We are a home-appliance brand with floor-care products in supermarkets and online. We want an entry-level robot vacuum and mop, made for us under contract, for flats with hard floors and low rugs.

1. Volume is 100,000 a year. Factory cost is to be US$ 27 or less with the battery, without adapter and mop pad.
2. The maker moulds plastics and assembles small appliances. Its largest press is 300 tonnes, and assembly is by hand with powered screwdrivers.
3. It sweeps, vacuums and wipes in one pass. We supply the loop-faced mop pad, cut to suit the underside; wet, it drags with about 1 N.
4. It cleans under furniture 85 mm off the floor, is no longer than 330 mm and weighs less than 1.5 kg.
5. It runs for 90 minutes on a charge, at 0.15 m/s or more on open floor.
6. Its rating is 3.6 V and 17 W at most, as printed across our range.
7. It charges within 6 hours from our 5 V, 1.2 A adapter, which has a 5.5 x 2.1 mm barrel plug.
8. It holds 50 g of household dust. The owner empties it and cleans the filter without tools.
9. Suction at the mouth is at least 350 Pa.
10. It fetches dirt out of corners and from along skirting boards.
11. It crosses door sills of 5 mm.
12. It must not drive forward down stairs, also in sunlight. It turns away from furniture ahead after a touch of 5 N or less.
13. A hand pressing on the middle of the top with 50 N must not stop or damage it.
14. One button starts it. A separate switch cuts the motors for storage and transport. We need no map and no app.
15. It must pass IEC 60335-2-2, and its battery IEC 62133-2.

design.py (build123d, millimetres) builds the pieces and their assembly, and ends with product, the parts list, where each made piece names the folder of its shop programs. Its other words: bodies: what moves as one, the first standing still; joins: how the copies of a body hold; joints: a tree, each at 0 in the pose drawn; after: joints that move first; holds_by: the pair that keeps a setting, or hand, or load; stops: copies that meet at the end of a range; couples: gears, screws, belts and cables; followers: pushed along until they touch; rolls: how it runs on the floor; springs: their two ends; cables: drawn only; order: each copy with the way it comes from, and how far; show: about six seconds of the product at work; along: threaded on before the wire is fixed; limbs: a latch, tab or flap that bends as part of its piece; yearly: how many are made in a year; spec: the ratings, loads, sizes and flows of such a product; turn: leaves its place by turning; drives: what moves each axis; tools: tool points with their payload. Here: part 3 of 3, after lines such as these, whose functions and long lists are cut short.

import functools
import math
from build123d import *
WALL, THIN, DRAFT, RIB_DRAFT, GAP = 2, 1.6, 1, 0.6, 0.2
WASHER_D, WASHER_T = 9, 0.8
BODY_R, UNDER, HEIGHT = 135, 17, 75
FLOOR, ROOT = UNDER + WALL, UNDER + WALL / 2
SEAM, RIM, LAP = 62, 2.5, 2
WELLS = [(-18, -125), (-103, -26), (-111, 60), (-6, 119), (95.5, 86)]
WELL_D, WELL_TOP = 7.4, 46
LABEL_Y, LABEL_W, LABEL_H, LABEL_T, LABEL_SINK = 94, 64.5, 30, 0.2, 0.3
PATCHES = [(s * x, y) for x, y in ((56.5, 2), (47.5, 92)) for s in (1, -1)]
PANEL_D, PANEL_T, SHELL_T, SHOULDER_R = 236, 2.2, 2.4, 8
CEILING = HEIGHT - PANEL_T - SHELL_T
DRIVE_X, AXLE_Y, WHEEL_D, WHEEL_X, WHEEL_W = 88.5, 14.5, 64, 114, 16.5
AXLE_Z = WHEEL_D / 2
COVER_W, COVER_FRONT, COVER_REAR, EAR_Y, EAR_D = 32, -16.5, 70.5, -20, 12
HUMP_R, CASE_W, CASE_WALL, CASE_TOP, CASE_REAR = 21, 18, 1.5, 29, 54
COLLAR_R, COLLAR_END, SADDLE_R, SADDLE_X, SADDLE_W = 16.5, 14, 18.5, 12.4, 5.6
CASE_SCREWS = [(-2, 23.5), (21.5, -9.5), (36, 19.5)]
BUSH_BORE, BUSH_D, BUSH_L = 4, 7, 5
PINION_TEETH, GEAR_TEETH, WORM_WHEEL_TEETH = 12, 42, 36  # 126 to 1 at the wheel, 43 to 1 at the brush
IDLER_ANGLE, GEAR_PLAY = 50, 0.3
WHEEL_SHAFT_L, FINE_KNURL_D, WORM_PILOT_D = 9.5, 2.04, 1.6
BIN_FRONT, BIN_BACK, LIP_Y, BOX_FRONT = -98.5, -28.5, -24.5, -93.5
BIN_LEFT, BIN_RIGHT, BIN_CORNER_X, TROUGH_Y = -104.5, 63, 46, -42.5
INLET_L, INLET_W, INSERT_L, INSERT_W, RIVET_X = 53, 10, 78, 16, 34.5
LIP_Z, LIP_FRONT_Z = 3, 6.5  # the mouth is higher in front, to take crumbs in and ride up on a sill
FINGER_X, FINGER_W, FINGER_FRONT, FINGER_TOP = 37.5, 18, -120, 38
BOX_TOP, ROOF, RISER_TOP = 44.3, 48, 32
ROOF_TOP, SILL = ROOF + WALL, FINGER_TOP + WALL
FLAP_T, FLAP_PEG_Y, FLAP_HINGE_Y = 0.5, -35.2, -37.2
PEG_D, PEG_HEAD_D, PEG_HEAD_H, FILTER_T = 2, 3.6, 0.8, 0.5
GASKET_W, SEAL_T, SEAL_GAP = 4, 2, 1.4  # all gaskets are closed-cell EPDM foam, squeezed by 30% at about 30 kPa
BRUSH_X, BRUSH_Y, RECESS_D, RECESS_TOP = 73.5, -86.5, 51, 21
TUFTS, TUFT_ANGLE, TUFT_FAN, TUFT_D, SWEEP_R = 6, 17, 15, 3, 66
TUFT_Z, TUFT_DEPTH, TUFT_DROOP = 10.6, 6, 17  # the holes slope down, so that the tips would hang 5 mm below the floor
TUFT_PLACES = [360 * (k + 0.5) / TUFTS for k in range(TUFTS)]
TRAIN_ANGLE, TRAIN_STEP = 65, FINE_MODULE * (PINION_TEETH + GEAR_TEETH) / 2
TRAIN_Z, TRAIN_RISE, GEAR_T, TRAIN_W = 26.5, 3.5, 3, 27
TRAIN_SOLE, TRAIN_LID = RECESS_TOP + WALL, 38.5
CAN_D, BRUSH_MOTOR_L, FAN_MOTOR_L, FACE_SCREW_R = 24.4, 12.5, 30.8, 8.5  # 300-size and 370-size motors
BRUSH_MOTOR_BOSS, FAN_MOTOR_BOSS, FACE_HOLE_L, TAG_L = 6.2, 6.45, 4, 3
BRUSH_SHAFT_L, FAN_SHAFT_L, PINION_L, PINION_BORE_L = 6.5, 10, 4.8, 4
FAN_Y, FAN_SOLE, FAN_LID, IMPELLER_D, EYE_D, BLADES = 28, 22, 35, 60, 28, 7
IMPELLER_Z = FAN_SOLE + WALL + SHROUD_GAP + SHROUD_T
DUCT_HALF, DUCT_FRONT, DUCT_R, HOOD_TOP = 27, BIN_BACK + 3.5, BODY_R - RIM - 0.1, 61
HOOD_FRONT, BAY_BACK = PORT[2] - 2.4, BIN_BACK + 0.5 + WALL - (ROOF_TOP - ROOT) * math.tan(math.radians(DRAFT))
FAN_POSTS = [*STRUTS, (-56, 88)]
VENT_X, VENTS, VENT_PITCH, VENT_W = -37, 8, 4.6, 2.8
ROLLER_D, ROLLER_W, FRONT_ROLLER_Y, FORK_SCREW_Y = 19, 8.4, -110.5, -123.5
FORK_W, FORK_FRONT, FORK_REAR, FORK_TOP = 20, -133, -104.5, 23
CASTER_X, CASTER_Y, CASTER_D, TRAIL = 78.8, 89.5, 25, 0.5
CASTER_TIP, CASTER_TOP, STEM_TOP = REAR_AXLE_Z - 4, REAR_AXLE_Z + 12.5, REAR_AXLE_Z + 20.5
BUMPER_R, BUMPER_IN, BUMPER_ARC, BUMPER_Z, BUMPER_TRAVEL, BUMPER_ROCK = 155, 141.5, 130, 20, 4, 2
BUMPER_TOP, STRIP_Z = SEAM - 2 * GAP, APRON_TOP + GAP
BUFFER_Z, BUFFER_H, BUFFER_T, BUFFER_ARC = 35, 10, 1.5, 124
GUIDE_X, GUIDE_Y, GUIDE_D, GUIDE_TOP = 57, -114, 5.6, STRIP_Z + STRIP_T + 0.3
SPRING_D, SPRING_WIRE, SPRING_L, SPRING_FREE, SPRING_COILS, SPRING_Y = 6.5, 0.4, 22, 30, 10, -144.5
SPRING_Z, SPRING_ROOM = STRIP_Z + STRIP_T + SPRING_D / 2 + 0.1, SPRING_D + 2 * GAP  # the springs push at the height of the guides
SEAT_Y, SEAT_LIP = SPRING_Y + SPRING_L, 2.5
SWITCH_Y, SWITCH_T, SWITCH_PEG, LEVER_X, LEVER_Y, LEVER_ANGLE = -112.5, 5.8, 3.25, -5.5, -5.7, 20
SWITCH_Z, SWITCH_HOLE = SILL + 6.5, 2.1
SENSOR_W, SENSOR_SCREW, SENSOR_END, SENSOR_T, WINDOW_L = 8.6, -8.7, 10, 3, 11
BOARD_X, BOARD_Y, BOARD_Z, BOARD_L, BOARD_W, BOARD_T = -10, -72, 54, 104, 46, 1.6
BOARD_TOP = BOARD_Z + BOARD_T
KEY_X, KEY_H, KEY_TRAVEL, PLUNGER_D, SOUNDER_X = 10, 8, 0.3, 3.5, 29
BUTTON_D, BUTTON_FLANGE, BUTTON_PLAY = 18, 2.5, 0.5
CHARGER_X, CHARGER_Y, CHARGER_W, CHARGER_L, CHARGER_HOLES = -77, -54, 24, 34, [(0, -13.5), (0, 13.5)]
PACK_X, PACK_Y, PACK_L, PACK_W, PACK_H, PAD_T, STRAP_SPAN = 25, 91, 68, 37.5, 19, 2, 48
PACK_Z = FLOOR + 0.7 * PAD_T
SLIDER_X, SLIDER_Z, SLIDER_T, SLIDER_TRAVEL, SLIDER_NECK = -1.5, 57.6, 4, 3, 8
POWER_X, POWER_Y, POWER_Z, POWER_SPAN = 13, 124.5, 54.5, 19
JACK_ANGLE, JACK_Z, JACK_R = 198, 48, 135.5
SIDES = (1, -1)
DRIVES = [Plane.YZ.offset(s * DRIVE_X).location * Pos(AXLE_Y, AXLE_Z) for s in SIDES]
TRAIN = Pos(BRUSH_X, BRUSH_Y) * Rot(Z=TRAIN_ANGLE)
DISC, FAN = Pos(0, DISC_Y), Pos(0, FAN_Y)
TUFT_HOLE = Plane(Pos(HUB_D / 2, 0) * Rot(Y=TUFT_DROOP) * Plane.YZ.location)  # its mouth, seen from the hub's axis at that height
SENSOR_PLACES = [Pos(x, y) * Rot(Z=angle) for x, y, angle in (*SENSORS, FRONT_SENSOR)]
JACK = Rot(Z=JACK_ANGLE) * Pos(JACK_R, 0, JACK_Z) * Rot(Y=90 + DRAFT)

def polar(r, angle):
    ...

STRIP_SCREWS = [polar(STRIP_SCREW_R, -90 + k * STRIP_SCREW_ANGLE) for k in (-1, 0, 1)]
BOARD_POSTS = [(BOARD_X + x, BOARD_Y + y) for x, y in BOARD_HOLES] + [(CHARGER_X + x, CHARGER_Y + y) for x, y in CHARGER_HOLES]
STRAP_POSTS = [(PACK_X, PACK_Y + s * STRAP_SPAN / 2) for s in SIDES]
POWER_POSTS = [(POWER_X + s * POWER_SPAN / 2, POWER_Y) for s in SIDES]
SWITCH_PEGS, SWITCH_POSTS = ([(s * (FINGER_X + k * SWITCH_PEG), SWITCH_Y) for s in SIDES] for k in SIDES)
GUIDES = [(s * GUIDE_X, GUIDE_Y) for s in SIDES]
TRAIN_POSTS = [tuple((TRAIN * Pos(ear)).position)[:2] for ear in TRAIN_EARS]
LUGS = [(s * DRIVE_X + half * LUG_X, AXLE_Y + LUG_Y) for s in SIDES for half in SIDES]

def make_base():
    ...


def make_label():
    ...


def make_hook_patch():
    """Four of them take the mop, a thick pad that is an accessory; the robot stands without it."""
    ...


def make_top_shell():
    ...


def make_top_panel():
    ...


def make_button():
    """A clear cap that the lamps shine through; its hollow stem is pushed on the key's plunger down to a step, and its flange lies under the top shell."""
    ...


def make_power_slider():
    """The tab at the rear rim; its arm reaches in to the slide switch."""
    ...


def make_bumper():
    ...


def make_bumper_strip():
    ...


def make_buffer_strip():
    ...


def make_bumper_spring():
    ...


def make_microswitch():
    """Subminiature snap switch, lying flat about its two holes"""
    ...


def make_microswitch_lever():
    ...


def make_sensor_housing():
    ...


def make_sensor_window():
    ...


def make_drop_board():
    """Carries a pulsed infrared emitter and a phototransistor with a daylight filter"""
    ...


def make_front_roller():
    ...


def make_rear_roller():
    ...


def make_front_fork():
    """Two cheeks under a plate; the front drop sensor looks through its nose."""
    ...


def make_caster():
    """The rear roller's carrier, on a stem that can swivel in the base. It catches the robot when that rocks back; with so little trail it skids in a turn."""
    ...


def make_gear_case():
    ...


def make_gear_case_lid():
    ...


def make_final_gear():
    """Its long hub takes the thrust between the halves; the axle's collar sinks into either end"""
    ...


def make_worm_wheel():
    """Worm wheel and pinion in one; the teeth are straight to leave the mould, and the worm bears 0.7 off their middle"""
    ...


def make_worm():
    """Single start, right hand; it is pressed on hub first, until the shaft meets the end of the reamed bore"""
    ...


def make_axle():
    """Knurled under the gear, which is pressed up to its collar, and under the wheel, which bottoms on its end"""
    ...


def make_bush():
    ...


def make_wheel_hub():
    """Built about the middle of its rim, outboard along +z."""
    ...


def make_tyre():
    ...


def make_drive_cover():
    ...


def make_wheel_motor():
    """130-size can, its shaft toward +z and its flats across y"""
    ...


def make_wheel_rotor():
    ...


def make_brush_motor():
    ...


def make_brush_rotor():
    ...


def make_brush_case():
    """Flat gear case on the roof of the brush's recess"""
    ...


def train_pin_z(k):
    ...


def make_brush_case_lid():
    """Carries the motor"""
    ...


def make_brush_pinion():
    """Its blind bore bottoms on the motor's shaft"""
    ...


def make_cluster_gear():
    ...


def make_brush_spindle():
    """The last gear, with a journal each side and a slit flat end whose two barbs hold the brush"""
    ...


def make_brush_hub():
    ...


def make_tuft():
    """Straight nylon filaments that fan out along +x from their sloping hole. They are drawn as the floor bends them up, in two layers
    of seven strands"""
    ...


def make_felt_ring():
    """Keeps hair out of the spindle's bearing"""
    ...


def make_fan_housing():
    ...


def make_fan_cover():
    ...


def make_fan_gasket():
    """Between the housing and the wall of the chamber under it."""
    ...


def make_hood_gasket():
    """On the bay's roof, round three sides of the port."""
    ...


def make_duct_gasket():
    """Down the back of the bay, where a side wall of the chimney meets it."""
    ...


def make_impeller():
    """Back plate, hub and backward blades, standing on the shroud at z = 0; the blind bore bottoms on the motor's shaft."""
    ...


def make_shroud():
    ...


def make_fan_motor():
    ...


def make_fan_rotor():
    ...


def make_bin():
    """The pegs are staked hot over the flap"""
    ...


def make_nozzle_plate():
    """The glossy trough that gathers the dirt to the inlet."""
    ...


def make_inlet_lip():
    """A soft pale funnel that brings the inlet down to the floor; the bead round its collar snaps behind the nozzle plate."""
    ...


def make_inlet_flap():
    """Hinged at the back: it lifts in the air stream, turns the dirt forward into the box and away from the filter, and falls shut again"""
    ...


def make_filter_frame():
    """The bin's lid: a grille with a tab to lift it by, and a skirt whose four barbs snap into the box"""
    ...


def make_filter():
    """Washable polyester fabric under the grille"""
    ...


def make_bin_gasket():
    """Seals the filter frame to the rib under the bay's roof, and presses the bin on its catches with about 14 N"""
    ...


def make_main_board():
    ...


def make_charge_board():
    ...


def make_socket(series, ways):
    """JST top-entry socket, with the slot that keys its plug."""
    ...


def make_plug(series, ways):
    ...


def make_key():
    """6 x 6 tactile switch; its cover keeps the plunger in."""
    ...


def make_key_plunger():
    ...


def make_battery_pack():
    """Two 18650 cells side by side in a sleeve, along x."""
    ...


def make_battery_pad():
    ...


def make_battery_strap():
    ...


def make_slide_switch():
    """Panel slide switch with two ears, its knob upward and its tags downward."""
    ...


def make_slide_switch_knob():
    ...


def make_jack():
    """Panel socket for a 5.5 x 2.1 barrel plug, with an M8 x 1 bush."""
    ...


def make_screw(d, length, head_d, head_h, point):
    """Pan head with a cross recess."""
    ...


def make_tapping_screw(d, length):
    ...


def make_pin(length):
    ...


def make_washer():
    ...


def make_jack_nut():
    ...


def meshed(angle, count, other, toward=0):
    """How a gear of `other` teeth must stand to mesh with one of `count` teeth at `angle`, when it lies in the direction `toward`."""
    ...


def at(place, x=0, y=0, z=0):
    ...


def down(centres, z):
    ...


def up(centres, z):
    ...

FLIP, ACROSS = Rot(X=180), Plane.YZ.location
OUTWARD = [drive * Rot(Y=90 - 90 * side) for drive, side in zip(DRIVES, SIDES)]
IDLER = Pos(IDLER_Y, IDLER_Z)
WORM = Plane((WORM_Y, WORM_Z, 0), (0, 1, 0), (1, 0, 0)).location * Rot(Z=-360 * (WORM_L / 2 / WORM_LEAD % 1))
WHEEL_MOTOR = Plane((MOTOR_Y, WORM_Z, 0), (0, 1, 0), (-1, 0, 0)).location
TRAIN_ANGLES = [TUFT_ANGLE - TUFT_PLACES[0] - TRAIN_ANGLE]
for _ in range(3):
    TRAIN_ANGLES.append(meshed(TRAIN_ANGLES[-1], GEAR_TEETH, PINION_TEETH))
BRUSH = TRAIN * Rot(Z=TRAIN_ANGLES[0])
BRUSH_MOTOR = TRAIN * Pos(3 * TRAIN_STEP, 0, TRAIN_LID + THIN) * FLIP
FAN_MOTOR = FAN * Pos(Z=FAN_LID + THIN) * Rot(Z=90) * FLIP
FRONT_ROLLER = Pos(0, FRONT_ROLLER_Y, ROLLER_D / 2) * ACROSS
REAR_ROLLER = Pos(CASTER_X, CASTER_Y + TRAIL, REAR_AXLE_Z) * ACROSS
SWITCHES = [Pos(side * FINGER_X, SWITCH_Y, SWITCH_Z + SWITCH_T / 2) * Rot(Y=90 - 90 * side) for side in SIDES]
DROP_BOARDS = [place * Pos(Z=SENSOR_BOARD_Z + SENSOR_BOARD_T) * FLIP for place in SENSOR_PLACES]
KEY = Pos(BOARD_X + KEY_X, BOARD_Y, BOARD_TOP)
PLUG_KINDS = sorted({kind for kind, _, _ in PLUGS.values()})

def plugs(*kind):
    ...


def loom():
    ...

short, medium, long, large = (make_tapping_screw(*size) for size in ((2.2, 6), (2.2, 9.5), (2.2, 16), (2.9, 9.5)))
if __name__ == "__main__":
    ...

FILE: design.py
    face_screw, washer, bush, tuft, patch = make_screw(2, 4, 4, 1.6, 0.25), make_washer(), make_bush(), make_tuft(), make_hook_patch()
    case, case_lid, cover, final_gear, worm_wheel, worm = make_gear_case(), make_gear_case_lid(), make_drive_cover(), make_final_gear(), make_worm_wheel(), make_worm()
    wheel_motor, wheel_rotor, axle, hub, tyre, cluster = make_wheel_motor(), make_wheel_rotor(), make_axle(), make_wheel_hub(), make_tyre(), make_cluster_gear()
    housing, window, drop_board = make_sensor_housing(), make_sensor_window(), make_drop_board()
    spring, microswitch, lever = make_bumper_spring(), make_microswitch(), make_microswitch_lever()
    long_pin, short_pin = make_pin(20), make_pin(14)
    assembly = Compound(children=[
        Location() * make_base(),  # Base-1
        Location() * make_top_shell(),  # Top shell-1
        Pos(Z=HEIGHT - PANEL_T) * make_top_panel(),  # Top panel-1
        KEY * Pos(Z=CEILING - BUTTON_PLAY - BOARD_TOP) * make_button(),  # Button-1
        Pos(SLIDER_X, 0, SLIDER_Z) * make_power_slider(),  # Power slider-1
        Pos(0, LABEL_Y, UNDER + LABEL_SINK - LABEL_T) * make_label(),  # Label-1
        *[place * patch for place in down(PATCHES, UNDER)],  # Hook patch
        *[place * large for place in up(WELLS, WELL_TOP)],  # Shell screw
        Location() * make_bumper(),  # Bumper-1
        Pos(Z=STRIP_Z) * make_bumper_strip(),  # Bumper strip-1
        Pos(Z=BUFFER_Z) * make_buffer_strip(),  # Buffer strip-1
        *[place * medium for place in up(STRIP_SCREWS, STRIP_Z)],  # Strip screw
        *[Pos(side * FINGER_X, SPRING_Y, SPRING_Z) * Rot(X=-90) * spring for side in SIDES],  # Bumper spring
        *[place * microswitch for place in SWITCHES],  # Microswitch
        *[place * Pos(LEVER_X, LEVER_Y) * Rot(Z=-LEVER_ANGLE) * lever for place in SWITCHES],  # Microswitch lever
        *[place * make_tapping_screw(2, 12) for place in down(SWITCH_POSTS, SWITCH_Z + SWITCH_T)],  # Microswitch screw
        *[place * washer for place in (*down(GUIDES, GUIDE_TOP), Pos(CASTER_X, CASTER_Y, STEM_TOP))],  # Washer
        *[place * large for place in (*down(GUIDES, GUIDE_TOP + WASHER_T), Pos(CASTER_X, CASTER_Y, STEM_TOP + WASHER_T))],  # Keeper screw
        *[drive * case for drive in DRIVES],  # Gear case
        *[drive * case_lid for drive in DRIVES],  # Gear case lid
        *[drive * place * long for drive in DRIVES for place in down(CASE_SCREWS, CASE_W / 2)],  # Gear case screw
        *[place * medium for place in down(LUGS, AXLE_Z + CASE_TOP + THIN)],  # Drive screw
        *[drive * WHEEL_MOTOR * wheel_motor for drive in DRIVES],  # Wheel motor
        *[drive * WHEEL_MOTOR * wheel_rotor for drive in DRIVES],  # Wheel motor rotor
        *[drive * WORM * worm for drive in DRIVES],  # Worm
        *[drive * IDLER * worm_wheel for drive in DRIVES],  # Worm wheel
        *[drive * IDLER * Pos(Z=-10) * long_pin for drive in DRIVES],  # Worm wheel pin
        *[drive * Rot(Z=meshed(0, PINION_TEETH, GEAR_TEETH, IDLER_ANGLE + 180)) * final_gear for drive in DRIVES],  # Final gear
        *[drive * Pos(Z=z) * bush for drive in DRIVES for z in (-COLLAR_END, COLLAR_END - BUSH_L)],  # Bush
        *[place * axle for place in OUTWARD],  # Axle
        *[place * Pos(Z=WHEEL_X - DRIVE_X) * hub for place in OUTWARD],  # Wheel hub
        *[place * Pos(Z=WHEEL_X - DRIVE_X) * tyre for place in OUTWARD],  # Tyre
        *[Pos(side * DRIVE_X, 0) * cover for side in SIDES],  # Drive cover
        *[place * large for place in up([(side * DRIVE_X, EAR_Y) for side in SIDES], FLOOR + 0.4)],  # Cover screw
        TRAIN * make_brush_case(),  # Brush case-1
        TRAIN * make_brush_case_lid(),  # Brush case lid-1
        *[place * large for place in down(TRAIN_POSTS, TRAIN_LID + THIN)],  # Brush case screw
        BRUSH * make_brush_spindle(),  # Brush spindle-1
        *[TRAIN * Pos(k * TRAIN_STEP, 0, TRAIN_Z + (k - 1) * TRAIN_RISE) * Rot(Z=TRAIN_ANGLES[k]) * cluster for k in (1, 2)],  # Cluster gear
        *[TRAIN * Pos(k * TRAIN_STEP, 0, train_pin_z(k)) * short_pin for k in (1, 2)],  # Cluster pin
        TRAIN * Pos(3 * TRAIN_STEP, 0, TRAIN_LID + THIN - BRUSH_SHAFT_L) * Rot(Z=TRAIN_ANGLES[3]) * make_brush_pinion(),  # Brush pinion-1
        BRUSH_MOTOR * make_brush_motor(),  # Brush motor-1
        BRUSH_MOTOR * make_brush_rotor(),  # Brush motor rotor-1
        *[BRUSH_MOTOR * Pos(0, side * FACE_SCREW_R, THIN) * face_screw for side in SIDES],  # Brush motor screw
        BRUSH * Pos(Z=RECESS_TOP - 2) * make_felt_ring(),  # Felt ring-1
        BRUSH * make_brush_hub(),  # Brush hub-1
        *[BRUSH * Rot(Z=angle) * Pos(Z=TUFT_Z) * tuft for angle in TUFT_PLACES],  # Tuft
        Pos(Z=FAN_SOLE - SEAL_GAP) * make_fan_gasket(),  # Fan gasket-1
        Pos(Z=ROOF_TOP) * make_hood_gasket(),  # Hood gasket-1
        *[Pos(side * (DUCT_HALF + 1.2), BAY_BACK, ROOF_TOP) * Rot(X=DRAFT - 90) * make_duct_gasket() for side in SIDES],  # Duct gasket
        Location() * make_fan_housing(),  # Fan housing-1
        Location() * make_fan_cover(),  # Fan cover-1
        *[place * large for place in down(FAN_POSTS, FAN_LID + THIN)],  # Fan screw
        FAN_MOTOR * make_fan_motor(),  # Fan motor-1
        FAN_MOTOR * make_fan_rotor(),  # Fan motor rotor-1
        *[FAN_MOTOR * Pos(0, side * FACE_SCREW_R, THIN) * make_screw(3, 5, 6, 1, 0.3) for side in SIDES],  # Fan motor screw
        FAN * Pos(Z=IMPELLER_Z) * make_impeller(),  # Impeller-1
        FAN * Pos(Z=IMPELLER_Z) * make_shroud(),  # Shroud-1
        Location() * make_bin(),  # Bin-1
        Pos(0, TROUGH_Y) * make_nozzle_plate(),  # Nozzle plate-1
        Pos(0, TROUGH_Y) * make_inlet_lip(),  # Inlet lip-1
        Pos(Z=RISER_TOP) * make_inlet_flap(),  # Inlet flap-1
        Pos(Z=BOX_TOP) * make_filter_frame(),  # Filter frame-1
        Pos(Z=BOX_TOP - FILTER_T) * make_filter(),  # Filter-1
        Pos(Z=BOX_TOP + THIN) * make_bin_gasket(),  # Bin gasket-1
        Location() * make_front_fork(),  # Front fork-1
        Pos(0, FORK_SCREW_Y, FORK_TOP - THIN) * FLIP * short,  # Fork screw-1
        FRONT_ROLLER * make_front_roller(),  # Front roller-1
        FRONT_ROLLER * Pos(Z=-9) * make_pin(18),  # Front pin-1
        Pos(CASTER_X, CASTER_Y) * make_caster(),  # Caster-1
        REAR_ROLLER * make_rear_roller(),  # Rear roller-1
        REAR_ROLLER * Pos(Z=-11) * make_pin(22),  # Rear pin-1
        *[place * Pos(Z=UNDER) * housing for place in SENSOR_PLACES[:2]],  # Sensor housing
        *[place * Pos(Z=UNDER + THIN) * window for place in SENSOR_PLACES[:2]],  # Sensor window
        *[place * Pos(SENSOR_SCREW, 0, UNDER + THIN) * FLIP * short for place in SENSOR_PLACES[:2]],  # Sensor screw
        *[place * drop_board for place in DROP_BOARDS],  # Drop board
        *[place * Pos(SENSOR_SCREW, 0) * FLIP * short for place in DROP_BOARDS],  # Drop board screw
        Pos(BOARD_X, BOARD_Y, BOARD_Z) * make_main_board(),  # Main board-1
        Pos(CHARGER_X, CHARGER_Y, BOARD_Z) * make_charge_board(),  # Charge board-1

        *[place * short for place in down(BOARD_POSTS, BOARD_TOP)],  # Board screw
        KEY * make_key(),  # Key-1
        KEY * make_key_plunger(),  # Key plunger-1
        *[place * make_socket("XH", 2) for place, _ in plugs("XH", 2)],  # Socket XH2
        *[place * make_socket("XH", 4) for place, _ in plugs("XH", 4)],  # Socket XH4
        *[place * make_socket("XH", 5) for place, _ in plugs("XH", 5)],  # Socket XH5
        *[place * make_socket("PH", 2) for place, _ in plugs("PH", 2)],  # Socket PH2
        *[place * make_socket("PH", 3) for place, _ in plugs("PH", 3)],  # Socket PH3
        *[place * make_socket("PH", 4) for place, _ in plugs("PH", 4)],  # Socket PH4
        *[place * make_plug("XH", 2) for place, _ in plugs("XH", 2)],  # Plug XH2
        *[place * make_plug("XH", 4) for place, _ in plugs("XH", 4)],  # Plug XH4
        *[place * make_plug("XH", 5) for place, _ in plugs("XH", 5)],  # Plug XH5
        *[place * make_plug("PH", 2) for place, _ in plugs("PH", 2)],  # Plug PH2
        *[place * make_plug("PH", 3) for place, _ in plugs("PH", 3)],  # Plug PH3
        *[place * make_plug("PH", 4) for place, _ in plugs("PH", 4)],  # Plug PH4
        Pos(PACK_X, PACK_Y, FLOOR) * make_battery_pad(),  # Battery pad-1
        Pos(PACK_X, PACK_Y, PACK_Z) * make_battery_pack(),  # Battery pack-1
        Pos(PACK_X, PACK_Y, PACK_Z + PACK_H) * make_battery_strap(),  # Battery strap-1
        *[place * large for place in down(STRAP_POSTS, PACK_Z + PACK_H + WALL)],  # Strap screw
        Pos(POWER_X, POWER_Y, POWER_Z) * make_slide_switch(),  # Slide switch-1
        Pos(POWER_X + SLIDER_X, POWER_Y, POWER_Z) * make_slide_switch_knob(),  # Slide switch knob-1
        *[place * short for place in down(POWER_POSTS, POWER_Z + 0.6)],  # Switch screw
        JACK * make_jack(),  # Charging socket-1
        JACK * Pos(Z=-RIM - 4.15) * make_jack_nut(),  # Socket nut-1
    ])


# ---- The product

def copies(piece, first, last=None):
    return [f"{piece}-{k}" for k in (range(1, first + 1) if last is None else range(first, last + 1))]


def made(material, finish, **more):
    return {"material": material, "finish": finish, **more}


def put(pieces, way=None, travel=None, **more):
    return {"put": [pieces] if isinstance(pieces, str) else pieces, **({"from": way, "travel": travel} if way else {}), **more}


MATT, GLOSS, NATURAL = "#303134 plastic", "#17181a plastic", "#f0eee6 plastic"
ABOVE, BELOW, LEFT, RIGHT, FRONT = [0, 0, 1], [0, 0, -1], [1, 0, 0], [-1, 0, 0], [0, -1, 0]
MADE = {
    "Base": made("ABS", MATT), "Top shell": made("ABS", GLOSS), "Top panel": made("ABS", GLOSS), "Button": made("PC", "clear"),
    "Power slider": made("ABS", MATT), "Label": made("PET", "white plastic"),
    "Bumper": made("ABS", GLOSS), "Bumper strip": made("ABS", MATT), "Buffer strip": made("rubber EPDM", "black rubber"),
    "Bumper spring": made("stainless steel 304", "stainless steel"),
    "Gear case": made("ABS", MATT), "Gear case lid": made("ABS", MATT), "Drive cover": made("ABS", MATT),
    "Worm": made("brass C360", "brass"), "Worm wheel": made("acetal (POM)", NATURAL), "Final gear": made("PA6", NATURAL),
    "Axle": made("cold-heading steel C10C", "nickel"), "Wheel hub": made("ABS", GLOSS), "Tyre": made("TPE", "black rubber"),
    "Brush case": made("acetal (POM)", MATT), "Brush case lid": made("acetal (POM)", MATT), "Brush spindle": made("PA6", NATURAL),
    "Cluster gear": made("acetal (POM)", NATURAL), "Brush pinion": made("PA6", NATURAL), "Felt ring": made("felt", "black felt"), "Brush hub": made("PP", GLOSS),
    "Fan housing": made("ABS", MATT), "Fan cover": made("ABS", MATT), "Impeller": made("ABS", NATURAL), "Shroud": made("ABS", NATURAL),
    **{f"{name} gasket": made("foam", "black foam") for name in ("Fan", "Hood", "Duct")},
    "Bin": made("ABS", "#3c3d40 plastic", set=True), "Nozzle plate": made("ABS", GLOSS), "Inlet lip": made("TPE", "#b4b8bc plastic"),
    "Inlet flap": made("silicone", "#8b8782 rubber"), "Filter frame": made("ABS", MATT), "Filter": made("fabric", "white fabric"), "Bin gasket": made("foam", "black foam"),
    "Front fork": made("acetal (POM)", GLOSS), "Front roller": made("PA6", MATT), "Caster": made("acetal (POM)", MATT), "Rear roller": made("PA6", MATT),
    "Sensor housing": made("ABS", MATT), "Sensor window": made("PC", "#0b0b0d plastic"),  # the window passes infrared only
    "Drop board": made("FR4", "black plastic"), "Main board": made("FR4", "green plastic"), "Charge board": made("FR4", "green plastic"),
    "Battery pad": made("foam", "black foam"), "Battery strap": made("ABS", MATT),
}
BRUSH_THREADS, FAN_THREADS = ([{"male": False, "d": d, "pitch": pitch, "from": [0, s * FACE_SCREW_R, 0], "to": [0, s * FACE_SCREW_R, -FACE_HOLE_L]} for s in SIDES]
                              for d, pitch in ((2, 0.4), (3, 0.5)))
WHEEL_UNIT, BRUSH_UNIT, FAN_UNIT = (f"DC motor {kind}, shaft finely knurled to {FINE_KNURL_D}" for kind in (
    "130 size 3.6 V 1.5 W 7600 rpm", "300 size 3.6 V 0.8 W 7000 rpm", "370 size 3.6 V 6 W 13000 rpm"))
MICRO_UNIT, SLIDE_UNIT, KEY_UNIT = "lever microswitch 12.8 x 5.8 x 6.5, 30 V 0.1 A", "slide switch with detent, 12 V 5 A", "tactile switch 6 x 6 x 8, 12 V 50 mA"
BOUGHT = {
    **{name: {"bought": "TAPPING 2.9x9.5"} for name in ("Keeper screw", "Brush case screw", "Fan screw", "Strap screw")},
    **{name: {"bought": "TAPPING 2.2x6"} for name in ("Fork screw", "Sensor screw", "Drop board screw", "Board screw", "Switch screw")},
    **{name: {"bought": "TAPPING 2.9x9.5", "finish": "blackened steel"} for name in ("Shell screw", "Cover screw")},
    "Strip screw": {"bought": "TAPPING 2.2x9.5", "finish": "blackened steel"},
    "Microswitch screw": {"bought": "TAPPING 2x12"}, "Gear case screw": {"bought": "TAPPING 2.2x16"}, "Drive screw": {"bought": "TAPPING 2.2x9.5"},
    "Brush motor screw": {"bought": "ISO7045 M2x4"},  # with a locking patch
    "Fan motor screw": {"bought": "wafer-head screw M3 x 5 with locking patch", "material": "steel", "finish": "zinc steel",
                        "threads": [{"male": True, "d": 3, "pitch": 0.5, "from": [0, 0, 0], "to": [0, 0, -5]}]},
    "Washer": {"bought": "wide washer 3.2 x 9 x 0.8", "material": "steel", "finish": "zinc steel"},
    "Worm wheel pin": {"bought": "ISO2338 2x20"}, "Cluster pin": {"bought": "ISO2338 2x14"},
    **{name: {"bought": f"pin 2 x {length}, knurled at one end", "material": "steel", "finish": "zinc steel"} for name, length in (("Front pin", 18), ("Rear pin", 22))},
    "Bush": {"bought": "oiled sintered bronze bush 4 x 7 x 5", "material": "sintered bronze", "finish": "bronze", "grams": 1},
    "Wheel motor": {"bought": WHEEL_UNIT, "finish": "zinc steel", "grams": 17}, "Wheel motor rotor": {"bought": WHEEL_UNIT, "material": "steel", "finish": "steel"},
    "Brush motor": {"bought": BRUSH_UNIT, "finish": "zinc steel", "grams": 22, "threads": BRUSH_THREADS},
    "Brush motor rotor": {"bought": BRUSH_UNIT, "material": "steel", "finish": "steel"},
    "Fan motor": {"bought": FAN_UNIT, "finish": "zinc steel", "grams": 52, "threads": FAN_THREADS},
    "Fan motor rotor": {"bought": FAN_UNIT, "material": "steel", "finish": "steel"},
    "Tuft": {"bought": "tuft of nylon filaments, 60 long, with its anchor", "material": "PA6", "finish": "white plastic", "grams": 0.4, "flexible": True},
    "Hook patch": {"bought": "self-adhesive nylon hook tape, 1 inch square", "material": "fabric", "finish": "#1d1d1f fabric", "grams": 0.3},
    "Microswitch": {"bought": MICRO_UNIT, "finish": "black plastic", "grams": 0.6}, "Microswitch lever": {"bought": MICRO_UNIT, "finish": "stainless steel", "grams": 0.1},
    "Slide switch": {"bought": SLIDE_UNIT, "finish": "zinc steel", "grams": 1.6}, "Slide switch knob": {"bought": SLIDE_UNIT, "finish": "black plastic", "grams": 0.1},
    "Key": {"bought": KEY_UNIT, "finish": "steel", "grams": 0.2}, "Key plunger": {"bought": KEY_UNIT, "finish": "black plastic", "grams": 0.05},
    "Battery pack": {"bought": "lithium-ion battery pack 3.6 V 4000 mAh, two 18650 cells in parallel, with protection board and 10k thermistor", "finish": "#2f6fd0 plastic", "grams": 98},
    "Charging socket": {"bought": "JACK 5.5x2.1"}, "Socket nut": {"bought": "ISO4035 M8x1"},
    **{f"{half} {series}{ways}": {"bought": f"JST {series} {ways}-way {kind}", "material": "PA6", "finish": "white plastic", "grams": 0.2}
       for half, kind in (("Socket", "board socket"), ("Plug", "crimp plug")) for series, ways in PLUG_KINDS},
}
CONNECTORS = {f"{series}{ways}-{k}": board for series, ways in PLUG_KINDS for k, (_, board) in enumerate(plugs(series, ways), 1)}
WHEELS = list(zip((1, 2), ("left", "right"), SIDES, DRIVES))
STAGE = GEAR_TEETH / PINION_TEETH


def sockets_on(board):
    return [f"Socket {name}" for name, on in CONNECTORS.items() if on == board]


def drive_steps(k, name, side):
    out = [side, 0, 0]
    return [
        {"group": f"{name} motor", "steps": [put([f"Wheel motor-{k}", f"Wheel motor rotor-{k}"]), put(f"Worm-{k}", FRONT, 12)]},
        {"group": f"{name} wheel", "steps": [put(f"Wheel hub-{k}"), put(f"Tyre-{k}", out, 20)]},
        {"group": f"{name} axle", "steps": [put(f"Final gear-{k}"), put(f"Axle-{k}", out, 30)]},
        {"group": f"{name} drive", "steps": [
            put(f"Gear case-{k}"), put(f"Bush-{2 * k - 1}", RIGHT, 10), put(f"Worm wheel pin-{k}", LEFT, 20), put(f"@{name} motor", LEFT, 20),
            put(f"Worm wheel-{k}", LEFT, 25), put(f"@{name} axle", LEFT, 50),  # worm, gears and pin get 1 g of synthetic grease before the lid goes on
            put(f"Gear case lid-{k}", LEFT, 40), put(f"Bush-{2 * k}", LEFT, 30),
            put(copies("Gear case screw", 3 * k - 2, 3 * k), LEFT, 20), put(f"@{name} wheel", out, 25)]},
        put(f"@{name} drive", BELOW, 60), put(copies("Drive screw", 2 * k - 1, 2 * k), ABOVE, 20),
        put(f"Drive cover-{k}", turn={"at": [side * DRIVE_X, COVER_REAR, FLOOR], "axis": LEFT, "angle": 12}, path=[[0, -4, -1], [0, 0, -20]]),
        put(f"Cover screw-{k}", BELOW, 15),
    ]


product = {
    "name": "Robot vacuum and mop",
    "yearly": 100000,
    "pieces": {**{name: {"folder": name.lower().replace(" ", "_"), **piece} for name, piece in MADE.items()}, **BOUGHT},
    "bodies": {
        "frame": ["Base-1"],
        **{f"{name} wheel": [f"{piece}-{k}" for piece in ("Axle", "Final gear", "Wheel hub", "Tyre")] for k, name, _, _ in WHEELS},
        **{f"{name} worm wheel": [f"Worm wheel-{k}"] for k, name, _, _ in WHEELS},
        **{f"{name} rotor": [f"Wheel motor rotor-{k}", f"Worm-{k}"] for k, name, _, _ in WHEELS},
        "brush": ["Brush spindle-1", "Brush hub-1", *copies("Tuft", TUFTS)],
        "brush cluster 1": ["Cluster gear-1"], "brush cluster 2": ["Cluster gear-2"], "brush rotor": ["Brush motor rotor-1", "Brush pinion-1"],
        "fan": ["Fan motor rotor-1", "Impeller-1", "Shroud-1"],
        "front roller": ["Front roller-1"], "caster": ["Caster-1", "Rear pin-1", "Washer-3", "Keeper screw-3"], "rear roller": ["Rear roller-1"],
        "bumper": ["Bumper-1", "Bumper strip-1", "Buffer strip-1", *copies("Strip screw", 3)],
        **{f"{name} feeler": [f"Microswitch lever-{k}"] for k, name, _, _ in WHEELS},
        "power": ["Power slider-1", "Slide switch knob-1"],
        "button": ["Button-1", "Key plunger-1"],
    },
    "joins": [
        # "glue" on these is the piece's own adhesive backing, or tape under the top panel
        ["Top panel-1", "Top shell-1", "glue"], ["Buffer strip-1", "Bumper-1", "glue"], ["Bin gasket-1", "Filter frame-1", "glue"],
        *[[piece, "Base-1", "glue"] for piece in ("Label-1", *copies("Hook patch", 4), "Felt ring-1", "Battery pad-1", "Fan gasket-1", "Hood gasket-1", *copies("Duct gasket", 2))],
        *[[f"{a}-{k}", f"{b}-{k}", "press"] for k in (1, 2) for a, b in (
            ("Worm", "Wheel motor rotor"), ("Final gear", "Axle"), ("Wheel hub", "Axle"), ("Tyre", "Wheel hub"), ("Worm wheel pin", "Gear case"))],
        *[[f"Bush-{2 * k - j}", f"{half}-{k}", "press"] for k in (1, 2) for j, half in enumerate(("Gear case lid", "Gear case"))],
        *[[pin, "Brush case-1", "press"] for pin in copies("Cluster pin", 2)], ["Brush pinion-1", "Brush motor rotor-1", "press"],
        ["Brush hub-1", "Brush spindle-1", "snap"],
        *[[tuft, "Brush hub-1", "press"] for tuft in copies("Tuft", TUFTS)],  # each is driven in with a wire anchor that bites into the hole
        ["Impeller-1", "Fan motor rotor-1", "press"], ["Shroud-1", "Impeller-1", "weld"], *[[f"Sensor window-{k}", f"Sensor housing-{k}", "weld"] for k in (1, 2)],
        ["Bin-1", "Base-1", "snap"], ["Nozzle plate-1", "Bin-1", "weld"], ["Inlet lip-1", "Nozzle plate-1", "snap"], ["Bin-1", "Inlet flap-1", "stake"],
        ["Filter frame-1", "Bin-1", "snap"], ["Filter-1", "Filter frame-1", "glue"],
        ["Front pin-1", "Front fork-1", "press"], ["Rear pin-1", "Caster-1", "press"], ["Key-1", "Main board-1", "solder"], ["Button-1", "Key plunger-1", "press"],
        # a plug is held by its socket's friction lock
        *[join for name, board in CONNECTORS.items() for join in ([f"Socket {name}", board, "solder"], [f"Plug {name}", f"Socket {name}", "press"])],
    ],
    "joints": [
        *[joint for k, name, side, drive in WHEELS for joint in (
            {"name": f"{name} wheel", "type": "hinge", "on": "frame", "moves": f"{name} wheel", "at": [side * WHEEL_X, AXLE_Y, AXLE_Z], "axis": LEFT},
            {"name": f"{name} worm wheel", "type": "hinge", "on": "frame", "moves": f"{name} worm wheel", "at": list((drive * IDLER).position), "axis": LEFT},
            {"name": f"{name} rotor", "type": "hinge", "on": "frame", "moves": f"{name} rotor", "at": list((drive * WHEEL_MOTOR).position), "axis": [0, 1, 0]},
            {"name": f"{name} feeler", "type": "hinge", "on": "frame", "moves": f"{name} feeler", "at": at(SWITCHES[k - 1], LEVER_X, LEVER_Y), "axis": [0, 0, side], "range": [0, 17]})],
        *[{"name": name, "type": "hinge", "on": "frame", "moves": name, "at": list((TRAIN * Pos(k * TRAIN_STEP, 0, TRAIN_Z)).position), "axis": BELOW}
          for k, name in enumerate(("brush", "brush cluster 1", "brush cluster 2", "brush rotor"))],
        {"name": "fan", "type": "hinge", "on": "frame", "moves": "fan", "at": at(FAN_MOTOR), "axis": BELOW},
        {"name": "front roller", "type": "hinge", "on": "frame", "moves": "front roller", "at": at(FRONT_ROLLER), "axis": LEFT},
        {"name": "caster", "type": "hinge", "on": "frame", "moves": "caster", "at": [CASTER_X, CASTER_Y, CASTER_TOP], "axis": ABOVE},
        {"name": "rear roller", "type": "hinge", "on": "caster", "moves": "rear roller", "at": at(REAR_ROLLER), "axis": LEFT},
        {"name": "bumper", "type": "turn-slide", "on": "frame", "moves": "bumper", "at": [0, GUIDE_Y, STRIP_Z], "axis": [0, 1, 0], "about": ABOVE,
         "range": {"slide": [0, BUMPER_TRAVEL], "turn": [-BUMPER_ROCK, BUMPER_ROCK]}, "after": {"bumper.slide": BUMPER_TRAVEL / 2}},
        {"name": "power", "type": "slide", "on": "frame", "moves": "power", "at": [POWER_X, POWER_Y, SLIDER_Z], "axis": LEFT, "range": [0, SLIDER_TRAVEL],
         "holds_by": ["Slide switch knob-1", "Slide switch-1"]},
        {"name": "button", "type": "slide", "on": "frame", "moves": "button", "at": at(KEY), "axis": BELOW, "range": [0, KEY_TRAVEL],
         "holds_by": ["Key plunger-1", "Key-1"]},
    ],
    "stops": [
        *[{"joint": "bumper.slide", "at": end, "between": ["Bumper strip-1", "Base-1"]} for end in (0, BUMPER_TRAVEL)],
        *[{"joint": "power", "at": end, "between": ["Slide switch knob-1", "Slide switch-1"]} for end in (0, SLIDER_TRAVEL)],
        *[{"joint": "button", "at": end, "between": ["Key plunger-1", "Key-1"]} for end in (0, KEY_TRAVEL)],
    ],
    "couples": [
        *[couple for k, name, _, _ in WHEELS for couple in (
            {"follows": f"{name} worm wheel", "drive": f"{name} wheel", "ratio": -STAGE, "between": [f"Worm wheel-{k}", f"Final gear-{k}"]},
            {"follows": f"{name} rotor", "drive": f"{name} worm wheel", "ratio": -WORM_WHEEL_TEETH, "between": [f"Worm-{k}", f"Worm wheel-{k}"]})],
        {"follows": "brush cluster 1", "drive": "brush", "ratio": -STAGE, "between": ["Cluster gear-1", "Brush spindle-1"]},
        {"follows": "brush cluster 2", "drive": "brush cluster 1", "ratio": -STAGE, "between": ["Cluster gear-2", "Cluster gear-1"]},
        {"follows": "brush rotor", "drive": "brush cluster 2", "ratio": -STAGE, "between": ["Brush pinion-1", "Cluster gear-2"]},
    ],
    "followers": [{"joint": f"{name} feeler", "between": [f"Microswitch lever-{k}", "Bumper-1"], "toward": -1} for k, name, _, _ in WHEELS],
    "springs": [{"copy": f"Bumper spring-{k}", "from": ["bumper", [side * FINGER_X, SPRING_Y, SPRING_Z]], "to": ["frame", [side * FINGER_X, SPRING_Y + SPRING_L, SPRING_Z]]}
                for k, _, side, _ in WHEELS],
    "limbs": [{"name": "flap", "of": "Inlet flap-1", "box": [[-INLET_L, BOX_FRONT, -1], [INLET_L, FLAP_HINGE_Y, 1]], "at": [0, FLAP_HINGE_Y, RISER_TOP + FLAP_T], "axis": RIGHT, "range": [0, 45]}],
    "rolls": {"along": FRONT, "wheels": [["left wheel", "Tyre-1"], ["right wheel", "Tyre-2"], ["front roller", "Front roller-1"]]},
    # Wheels: 0.8 mN m (2.8 at stall) x 126 x 0.45, with the greased worm at a friction of 0.07; starts are ramped over 0.4 s, so that the nose stays down.
    # Brush: 0.5 mN m (1.5) x 43 x 0.75. The fan is driven straight: 2.2 mN m an ampere, ramped up within 2.4 A.
    "drives": [
        *[{"joint": f"{name} wheel", "by": [f"Wheel motor-{k}", f"Wheel motor rotor-{k}"], "rated": 0.045, "peak": 0.15, "speed": 360} for k, name, _, _ in WHEELS],
        {"joint": "brush", "by": ["Brush motor-1", "Brush motor rotor-1"], "rated": 0.015, "peak": 0.045, "speed": 980},
        {"joint": "fan", "by": ["Fan motor-1", "Fan motor rotor-1"], "rated": 0.003, "peak": 0.005, "speed": 78000},
    ],
    "tools": [{"on": "Bin-1", "at": [0, TROUGH_Y, LIP_Z], "payload_kg": 0.05}],
    # Rails: BAT, 3.6 V from the pack (lead "battery", with its thermistor), through a 5 A fuse and the slide switch (lead "switch") to VSW, 2.3 A mean and 4.7 A peak;
    # the switch cuts all drives. VIN, 5 V 1.2 A from the charging socket (lead "inlet"), through a 1.5 A fuse and past a clamp diode on the charge board,
    # which charges the pack at 1 A (lead "charger").
    # Wheel motors: a DRV8837 bridge of 1.8 A each, 1 A at stall (leads "left wheel", "right wheel"). Fan motor: Q1, 1.7 A (lead "fan"). Brush motor: Q2, 0.3 A (lead "brush").
    # Each of the four has a shunt that the controller reads: it cuts the fan above 2.4 A, and the brush after 0.5 s above 0.6 A.
    # It also reads the pack's voltage, and slows the fan to hold the four together to 16 W.
    # Microswitches: two inputs of the controller (leads "left bumper", "right bumper"). Drop boards (leads "left drop", "front drop", "right drop"): Q3 pulses
    # their emitters, and three analogue inputs read each detector lit and dark; no difference means no floor, also when sunlight blinds it or a core breaks.
    "cables": loom(),
    "order": [
        put("Base-1"),
        {"group": "fork", "steps": [put("Front fork-1"), put("Front roller-1", BELOW, 25), put("Front pin-1", LEFT, 25)]},
        put("@fork", BELOW, 15), put("Fork screw-1", BELOW, 25),
        {"group": "caster", "steps": [put("Caster-1"), put("Rear roller-1", BELOW, 20), put("Rear pin-1", LEFT, 28)]},
        put("@caster", BELOW, 20), put("Washer-3", ABOVE, 45), put("Keeper screw-3", ABOVE, 50),
        *[{"group": f"sensor {k}", "steps": [put(f"Sensor housing-{k}"), put(f"Sensor window-{k}", BELOW, 6)]} for k in (1, 2)],
        put("@sensor 1", BELOW, 10), put("@sensor 2", BELOW, 10), put(copies("Sensor screw", 2), BELOW, 12),
        put(copies("Drop board", 3), ABOVE, 40), put(copies("Drop board screw", 3), ABOVE, 45),
        *[step for k, name, side, _ in WHEELS for step in drive_steps(k, name, side)],
        {"group": "brush motor", "steps": [put(["Brush motor-1", "Brush motor rotor-1"]), put("Brush case lid-1", BELOW, 12), put(copies("Brush motor screw", 2), BELOW, 12),
                                          put("Brush pinion-1", BELOW, 10)]},
        put("Brush case-1", ABOVE, 55), put(copies("Cluster pin", 2), ABOVE, 50), put("Brush spindle-1", ABOVE, 65), put("Cluster gear-1", ABOVE, 50),
        put("Cluster gear-2", ABOVE, 50), put("@brush motor", ABOVE, 45), put(copies("Brush case screw", 2), ABOVE, 45),
        {"group": "impeller", "steps": [put("Impeller-1"), put("Shroud-1", BELOW, 8)]},
        {"group": "fan", "steps": [put("Fan cover-1"), put(["Fan motor-1", "Fan motor rotor-1"], ABOVE, 40), put(copies("Fan motor screw", 2), BELOW, 15), put("@impeller", BELOW, 15)]},
        put("Fan gasket-1", ABOVE, 50), put("Hood gasket-1", ABOVE, 25), put(copies("Duct gasket", 2), ABOVE, 50),
        put("Fan housing-1", ABOVE, 50), put("@fan", ABOVE, 50), put(copies("Fan screw", len(FAN_POSTS)), ABOVE, 50),
        put("Battery pad-1", ABOVE, 55), put("Battery pack-1", ABOVE, 55), put("Battery strap-1", ABOVE, 40), put(copies("Strap screw", 2), ABOVE, 45),
        *[put([f"Microswitch-{k}", f"Microswitch lever-{k}"], ABOVE, 35) for k in (1, 2)], put(copies("Microswitch screw", 2), ABOVE, 35),
        {"group": "bumper", "steps": [put("Bumper-1"), put("Buffer strip-1", FRONT, 90), put("Bumper strip-1", BELOW, 12), put(copies("Strip screw", 3), BELOW, 20),
                                      put(copies("Bumper spring", 2), [0, 1, 0], 70)]},
        # the bumper comes down ahead of its place, is pushed back against its springs, and drops over its guides
        put("@bumper", path=[[0, 0, GUIDE_TOP - STRIP_Z + 0.3], [0, SPRING_L - SPRING_FREE - SEAT_LIP - 1.5, 0], [0, 0, 50]]),
        put(copies("Washer", 2), ABOVE, 50), put(copies("Keeper screw", 2), ABOVE, 55),
        {"group": "main board", "steps": [put("Main board-1"), put(["Key-1", "Key plunger-1"], ABOVE, 10), put(sockets_on("Main board-1"), ABOVE, 12)]},
        {"group": "charge board", "steps": [put("Charge board-1"), put(sockets_on("Charge board-1"), ABOVE, 12)]},
        put("@main board", ABOVE, 25), put("@charge board", ABOVE, 25), put(copies("Board screw", len(BOARD_POSTS)), ABOVE, 28),
        put(["Slide switch-1", "Slide switch knob-1"], ABOVE, 30), put(copies("Switch screw", 2), ABOVE, 28), put("Power slider-1", ABOVE, 20),
        put("Charging socket-1", [*polar(1, JACK_ANGLE), 0], 20), put("Socket nut-1", path=[[*polar(-12, JACK_ANGLE), 0], [0, 0, 35]]),
        put([f"Plug {name}" for name in CONNECTORS], ABOVE, 20), put("Button-1", ABOVE, 20),
        put("Top shell-1", ABOVE, 30), put(copies("Shell screw", len(WELLS)), BELOW, 65), put("Top panel-1", ABOVE, 10),
        {"group": "filter", "steps": [put("Filter frame-1"), put("Filter-1", BELOW, 8), put("Bin gasket-1", ABOVE, 8)]},
        {"group": "bin", "steps": [put("Bin-1"), put("Nozzle plate-1", BELOW, 10), put("Inlet lip-1", BELOW, 15), put("Inlet flap-1", ABOVE, 20), put("@filter", ABOVE, 10)]},
        put("@bin", BELOW, 50), put("Felt ring-1", BELOW, 20),
        {"group": "brush", "steps": [put("Brush hub-1"), *[put(f"Tuft-{k}", list((BRUSH * Rot(Z=angle) * TUFT_HOLE.location).z_axis.direction), 12)
                                                         for k, angle in enumerate(TUFT_PLACES, 1)]]},
        put("@brush", BELOW, 20), put(["Label-1", *copies("Hook patch", 4)], BELOW, 18),
    ],
    "show": [
        {"move": {"power": SLIDER_TRAVEL}, "seconds": 0.3},
        {"move": {"button": KEY_TRAVEL}, "seconds": 0.2},
        {"move": {"button": 0, "flap": 45, "fan": 720, "brush": 120}, "seconds": 0.4},
        {"move": {"roll": 300, "brush": 1200, "fan": 5000}, "seconds": 2, "steady": True},
        {"move": {"bumper.slide": BUMPER_TRAVEL, "brush": 1320, "fan": 5600}, "seconds": 0.3},
        {"move": {"bumper.slide": BUMPER_TRAVEL / 2, "bumper.turn": BUMPER_ROCK, "brush": 1440, "fan": 6200}, "seconds": 0.3},
        {"move": {"roll": 120, "bumper.slide": 0, "bumper.turn": 0, "brush": 2040, "fan": 8600}, "seconds": 1.2},
        {"move": {"roll": 360, "brush": 2820, "fan": 11500}, "seconds": 1.5},
    ],
    "spec": {
        "size": [None, 290, HEIGHT], "grams": 1350, "volts": 3.6, "watts": 17, "run_hours": 1.5,
        "flows": [  # from the mouth to the filter's fabric, and from the fabric through the fan to the vents
            {"of": "air", "in": [0, TROUGH_Y, LIP_FRONT_Z + 1], "out": [-45, -70, BOX_TOP - 4], "open": {"flap": 45}},
            {"of": "air", "in": [-9, -70, BOX_TOP + 2], "out": [VENT_X, 120, (FAN_SOLE + WALL + FAN_LID) / 2]}],
    },
}
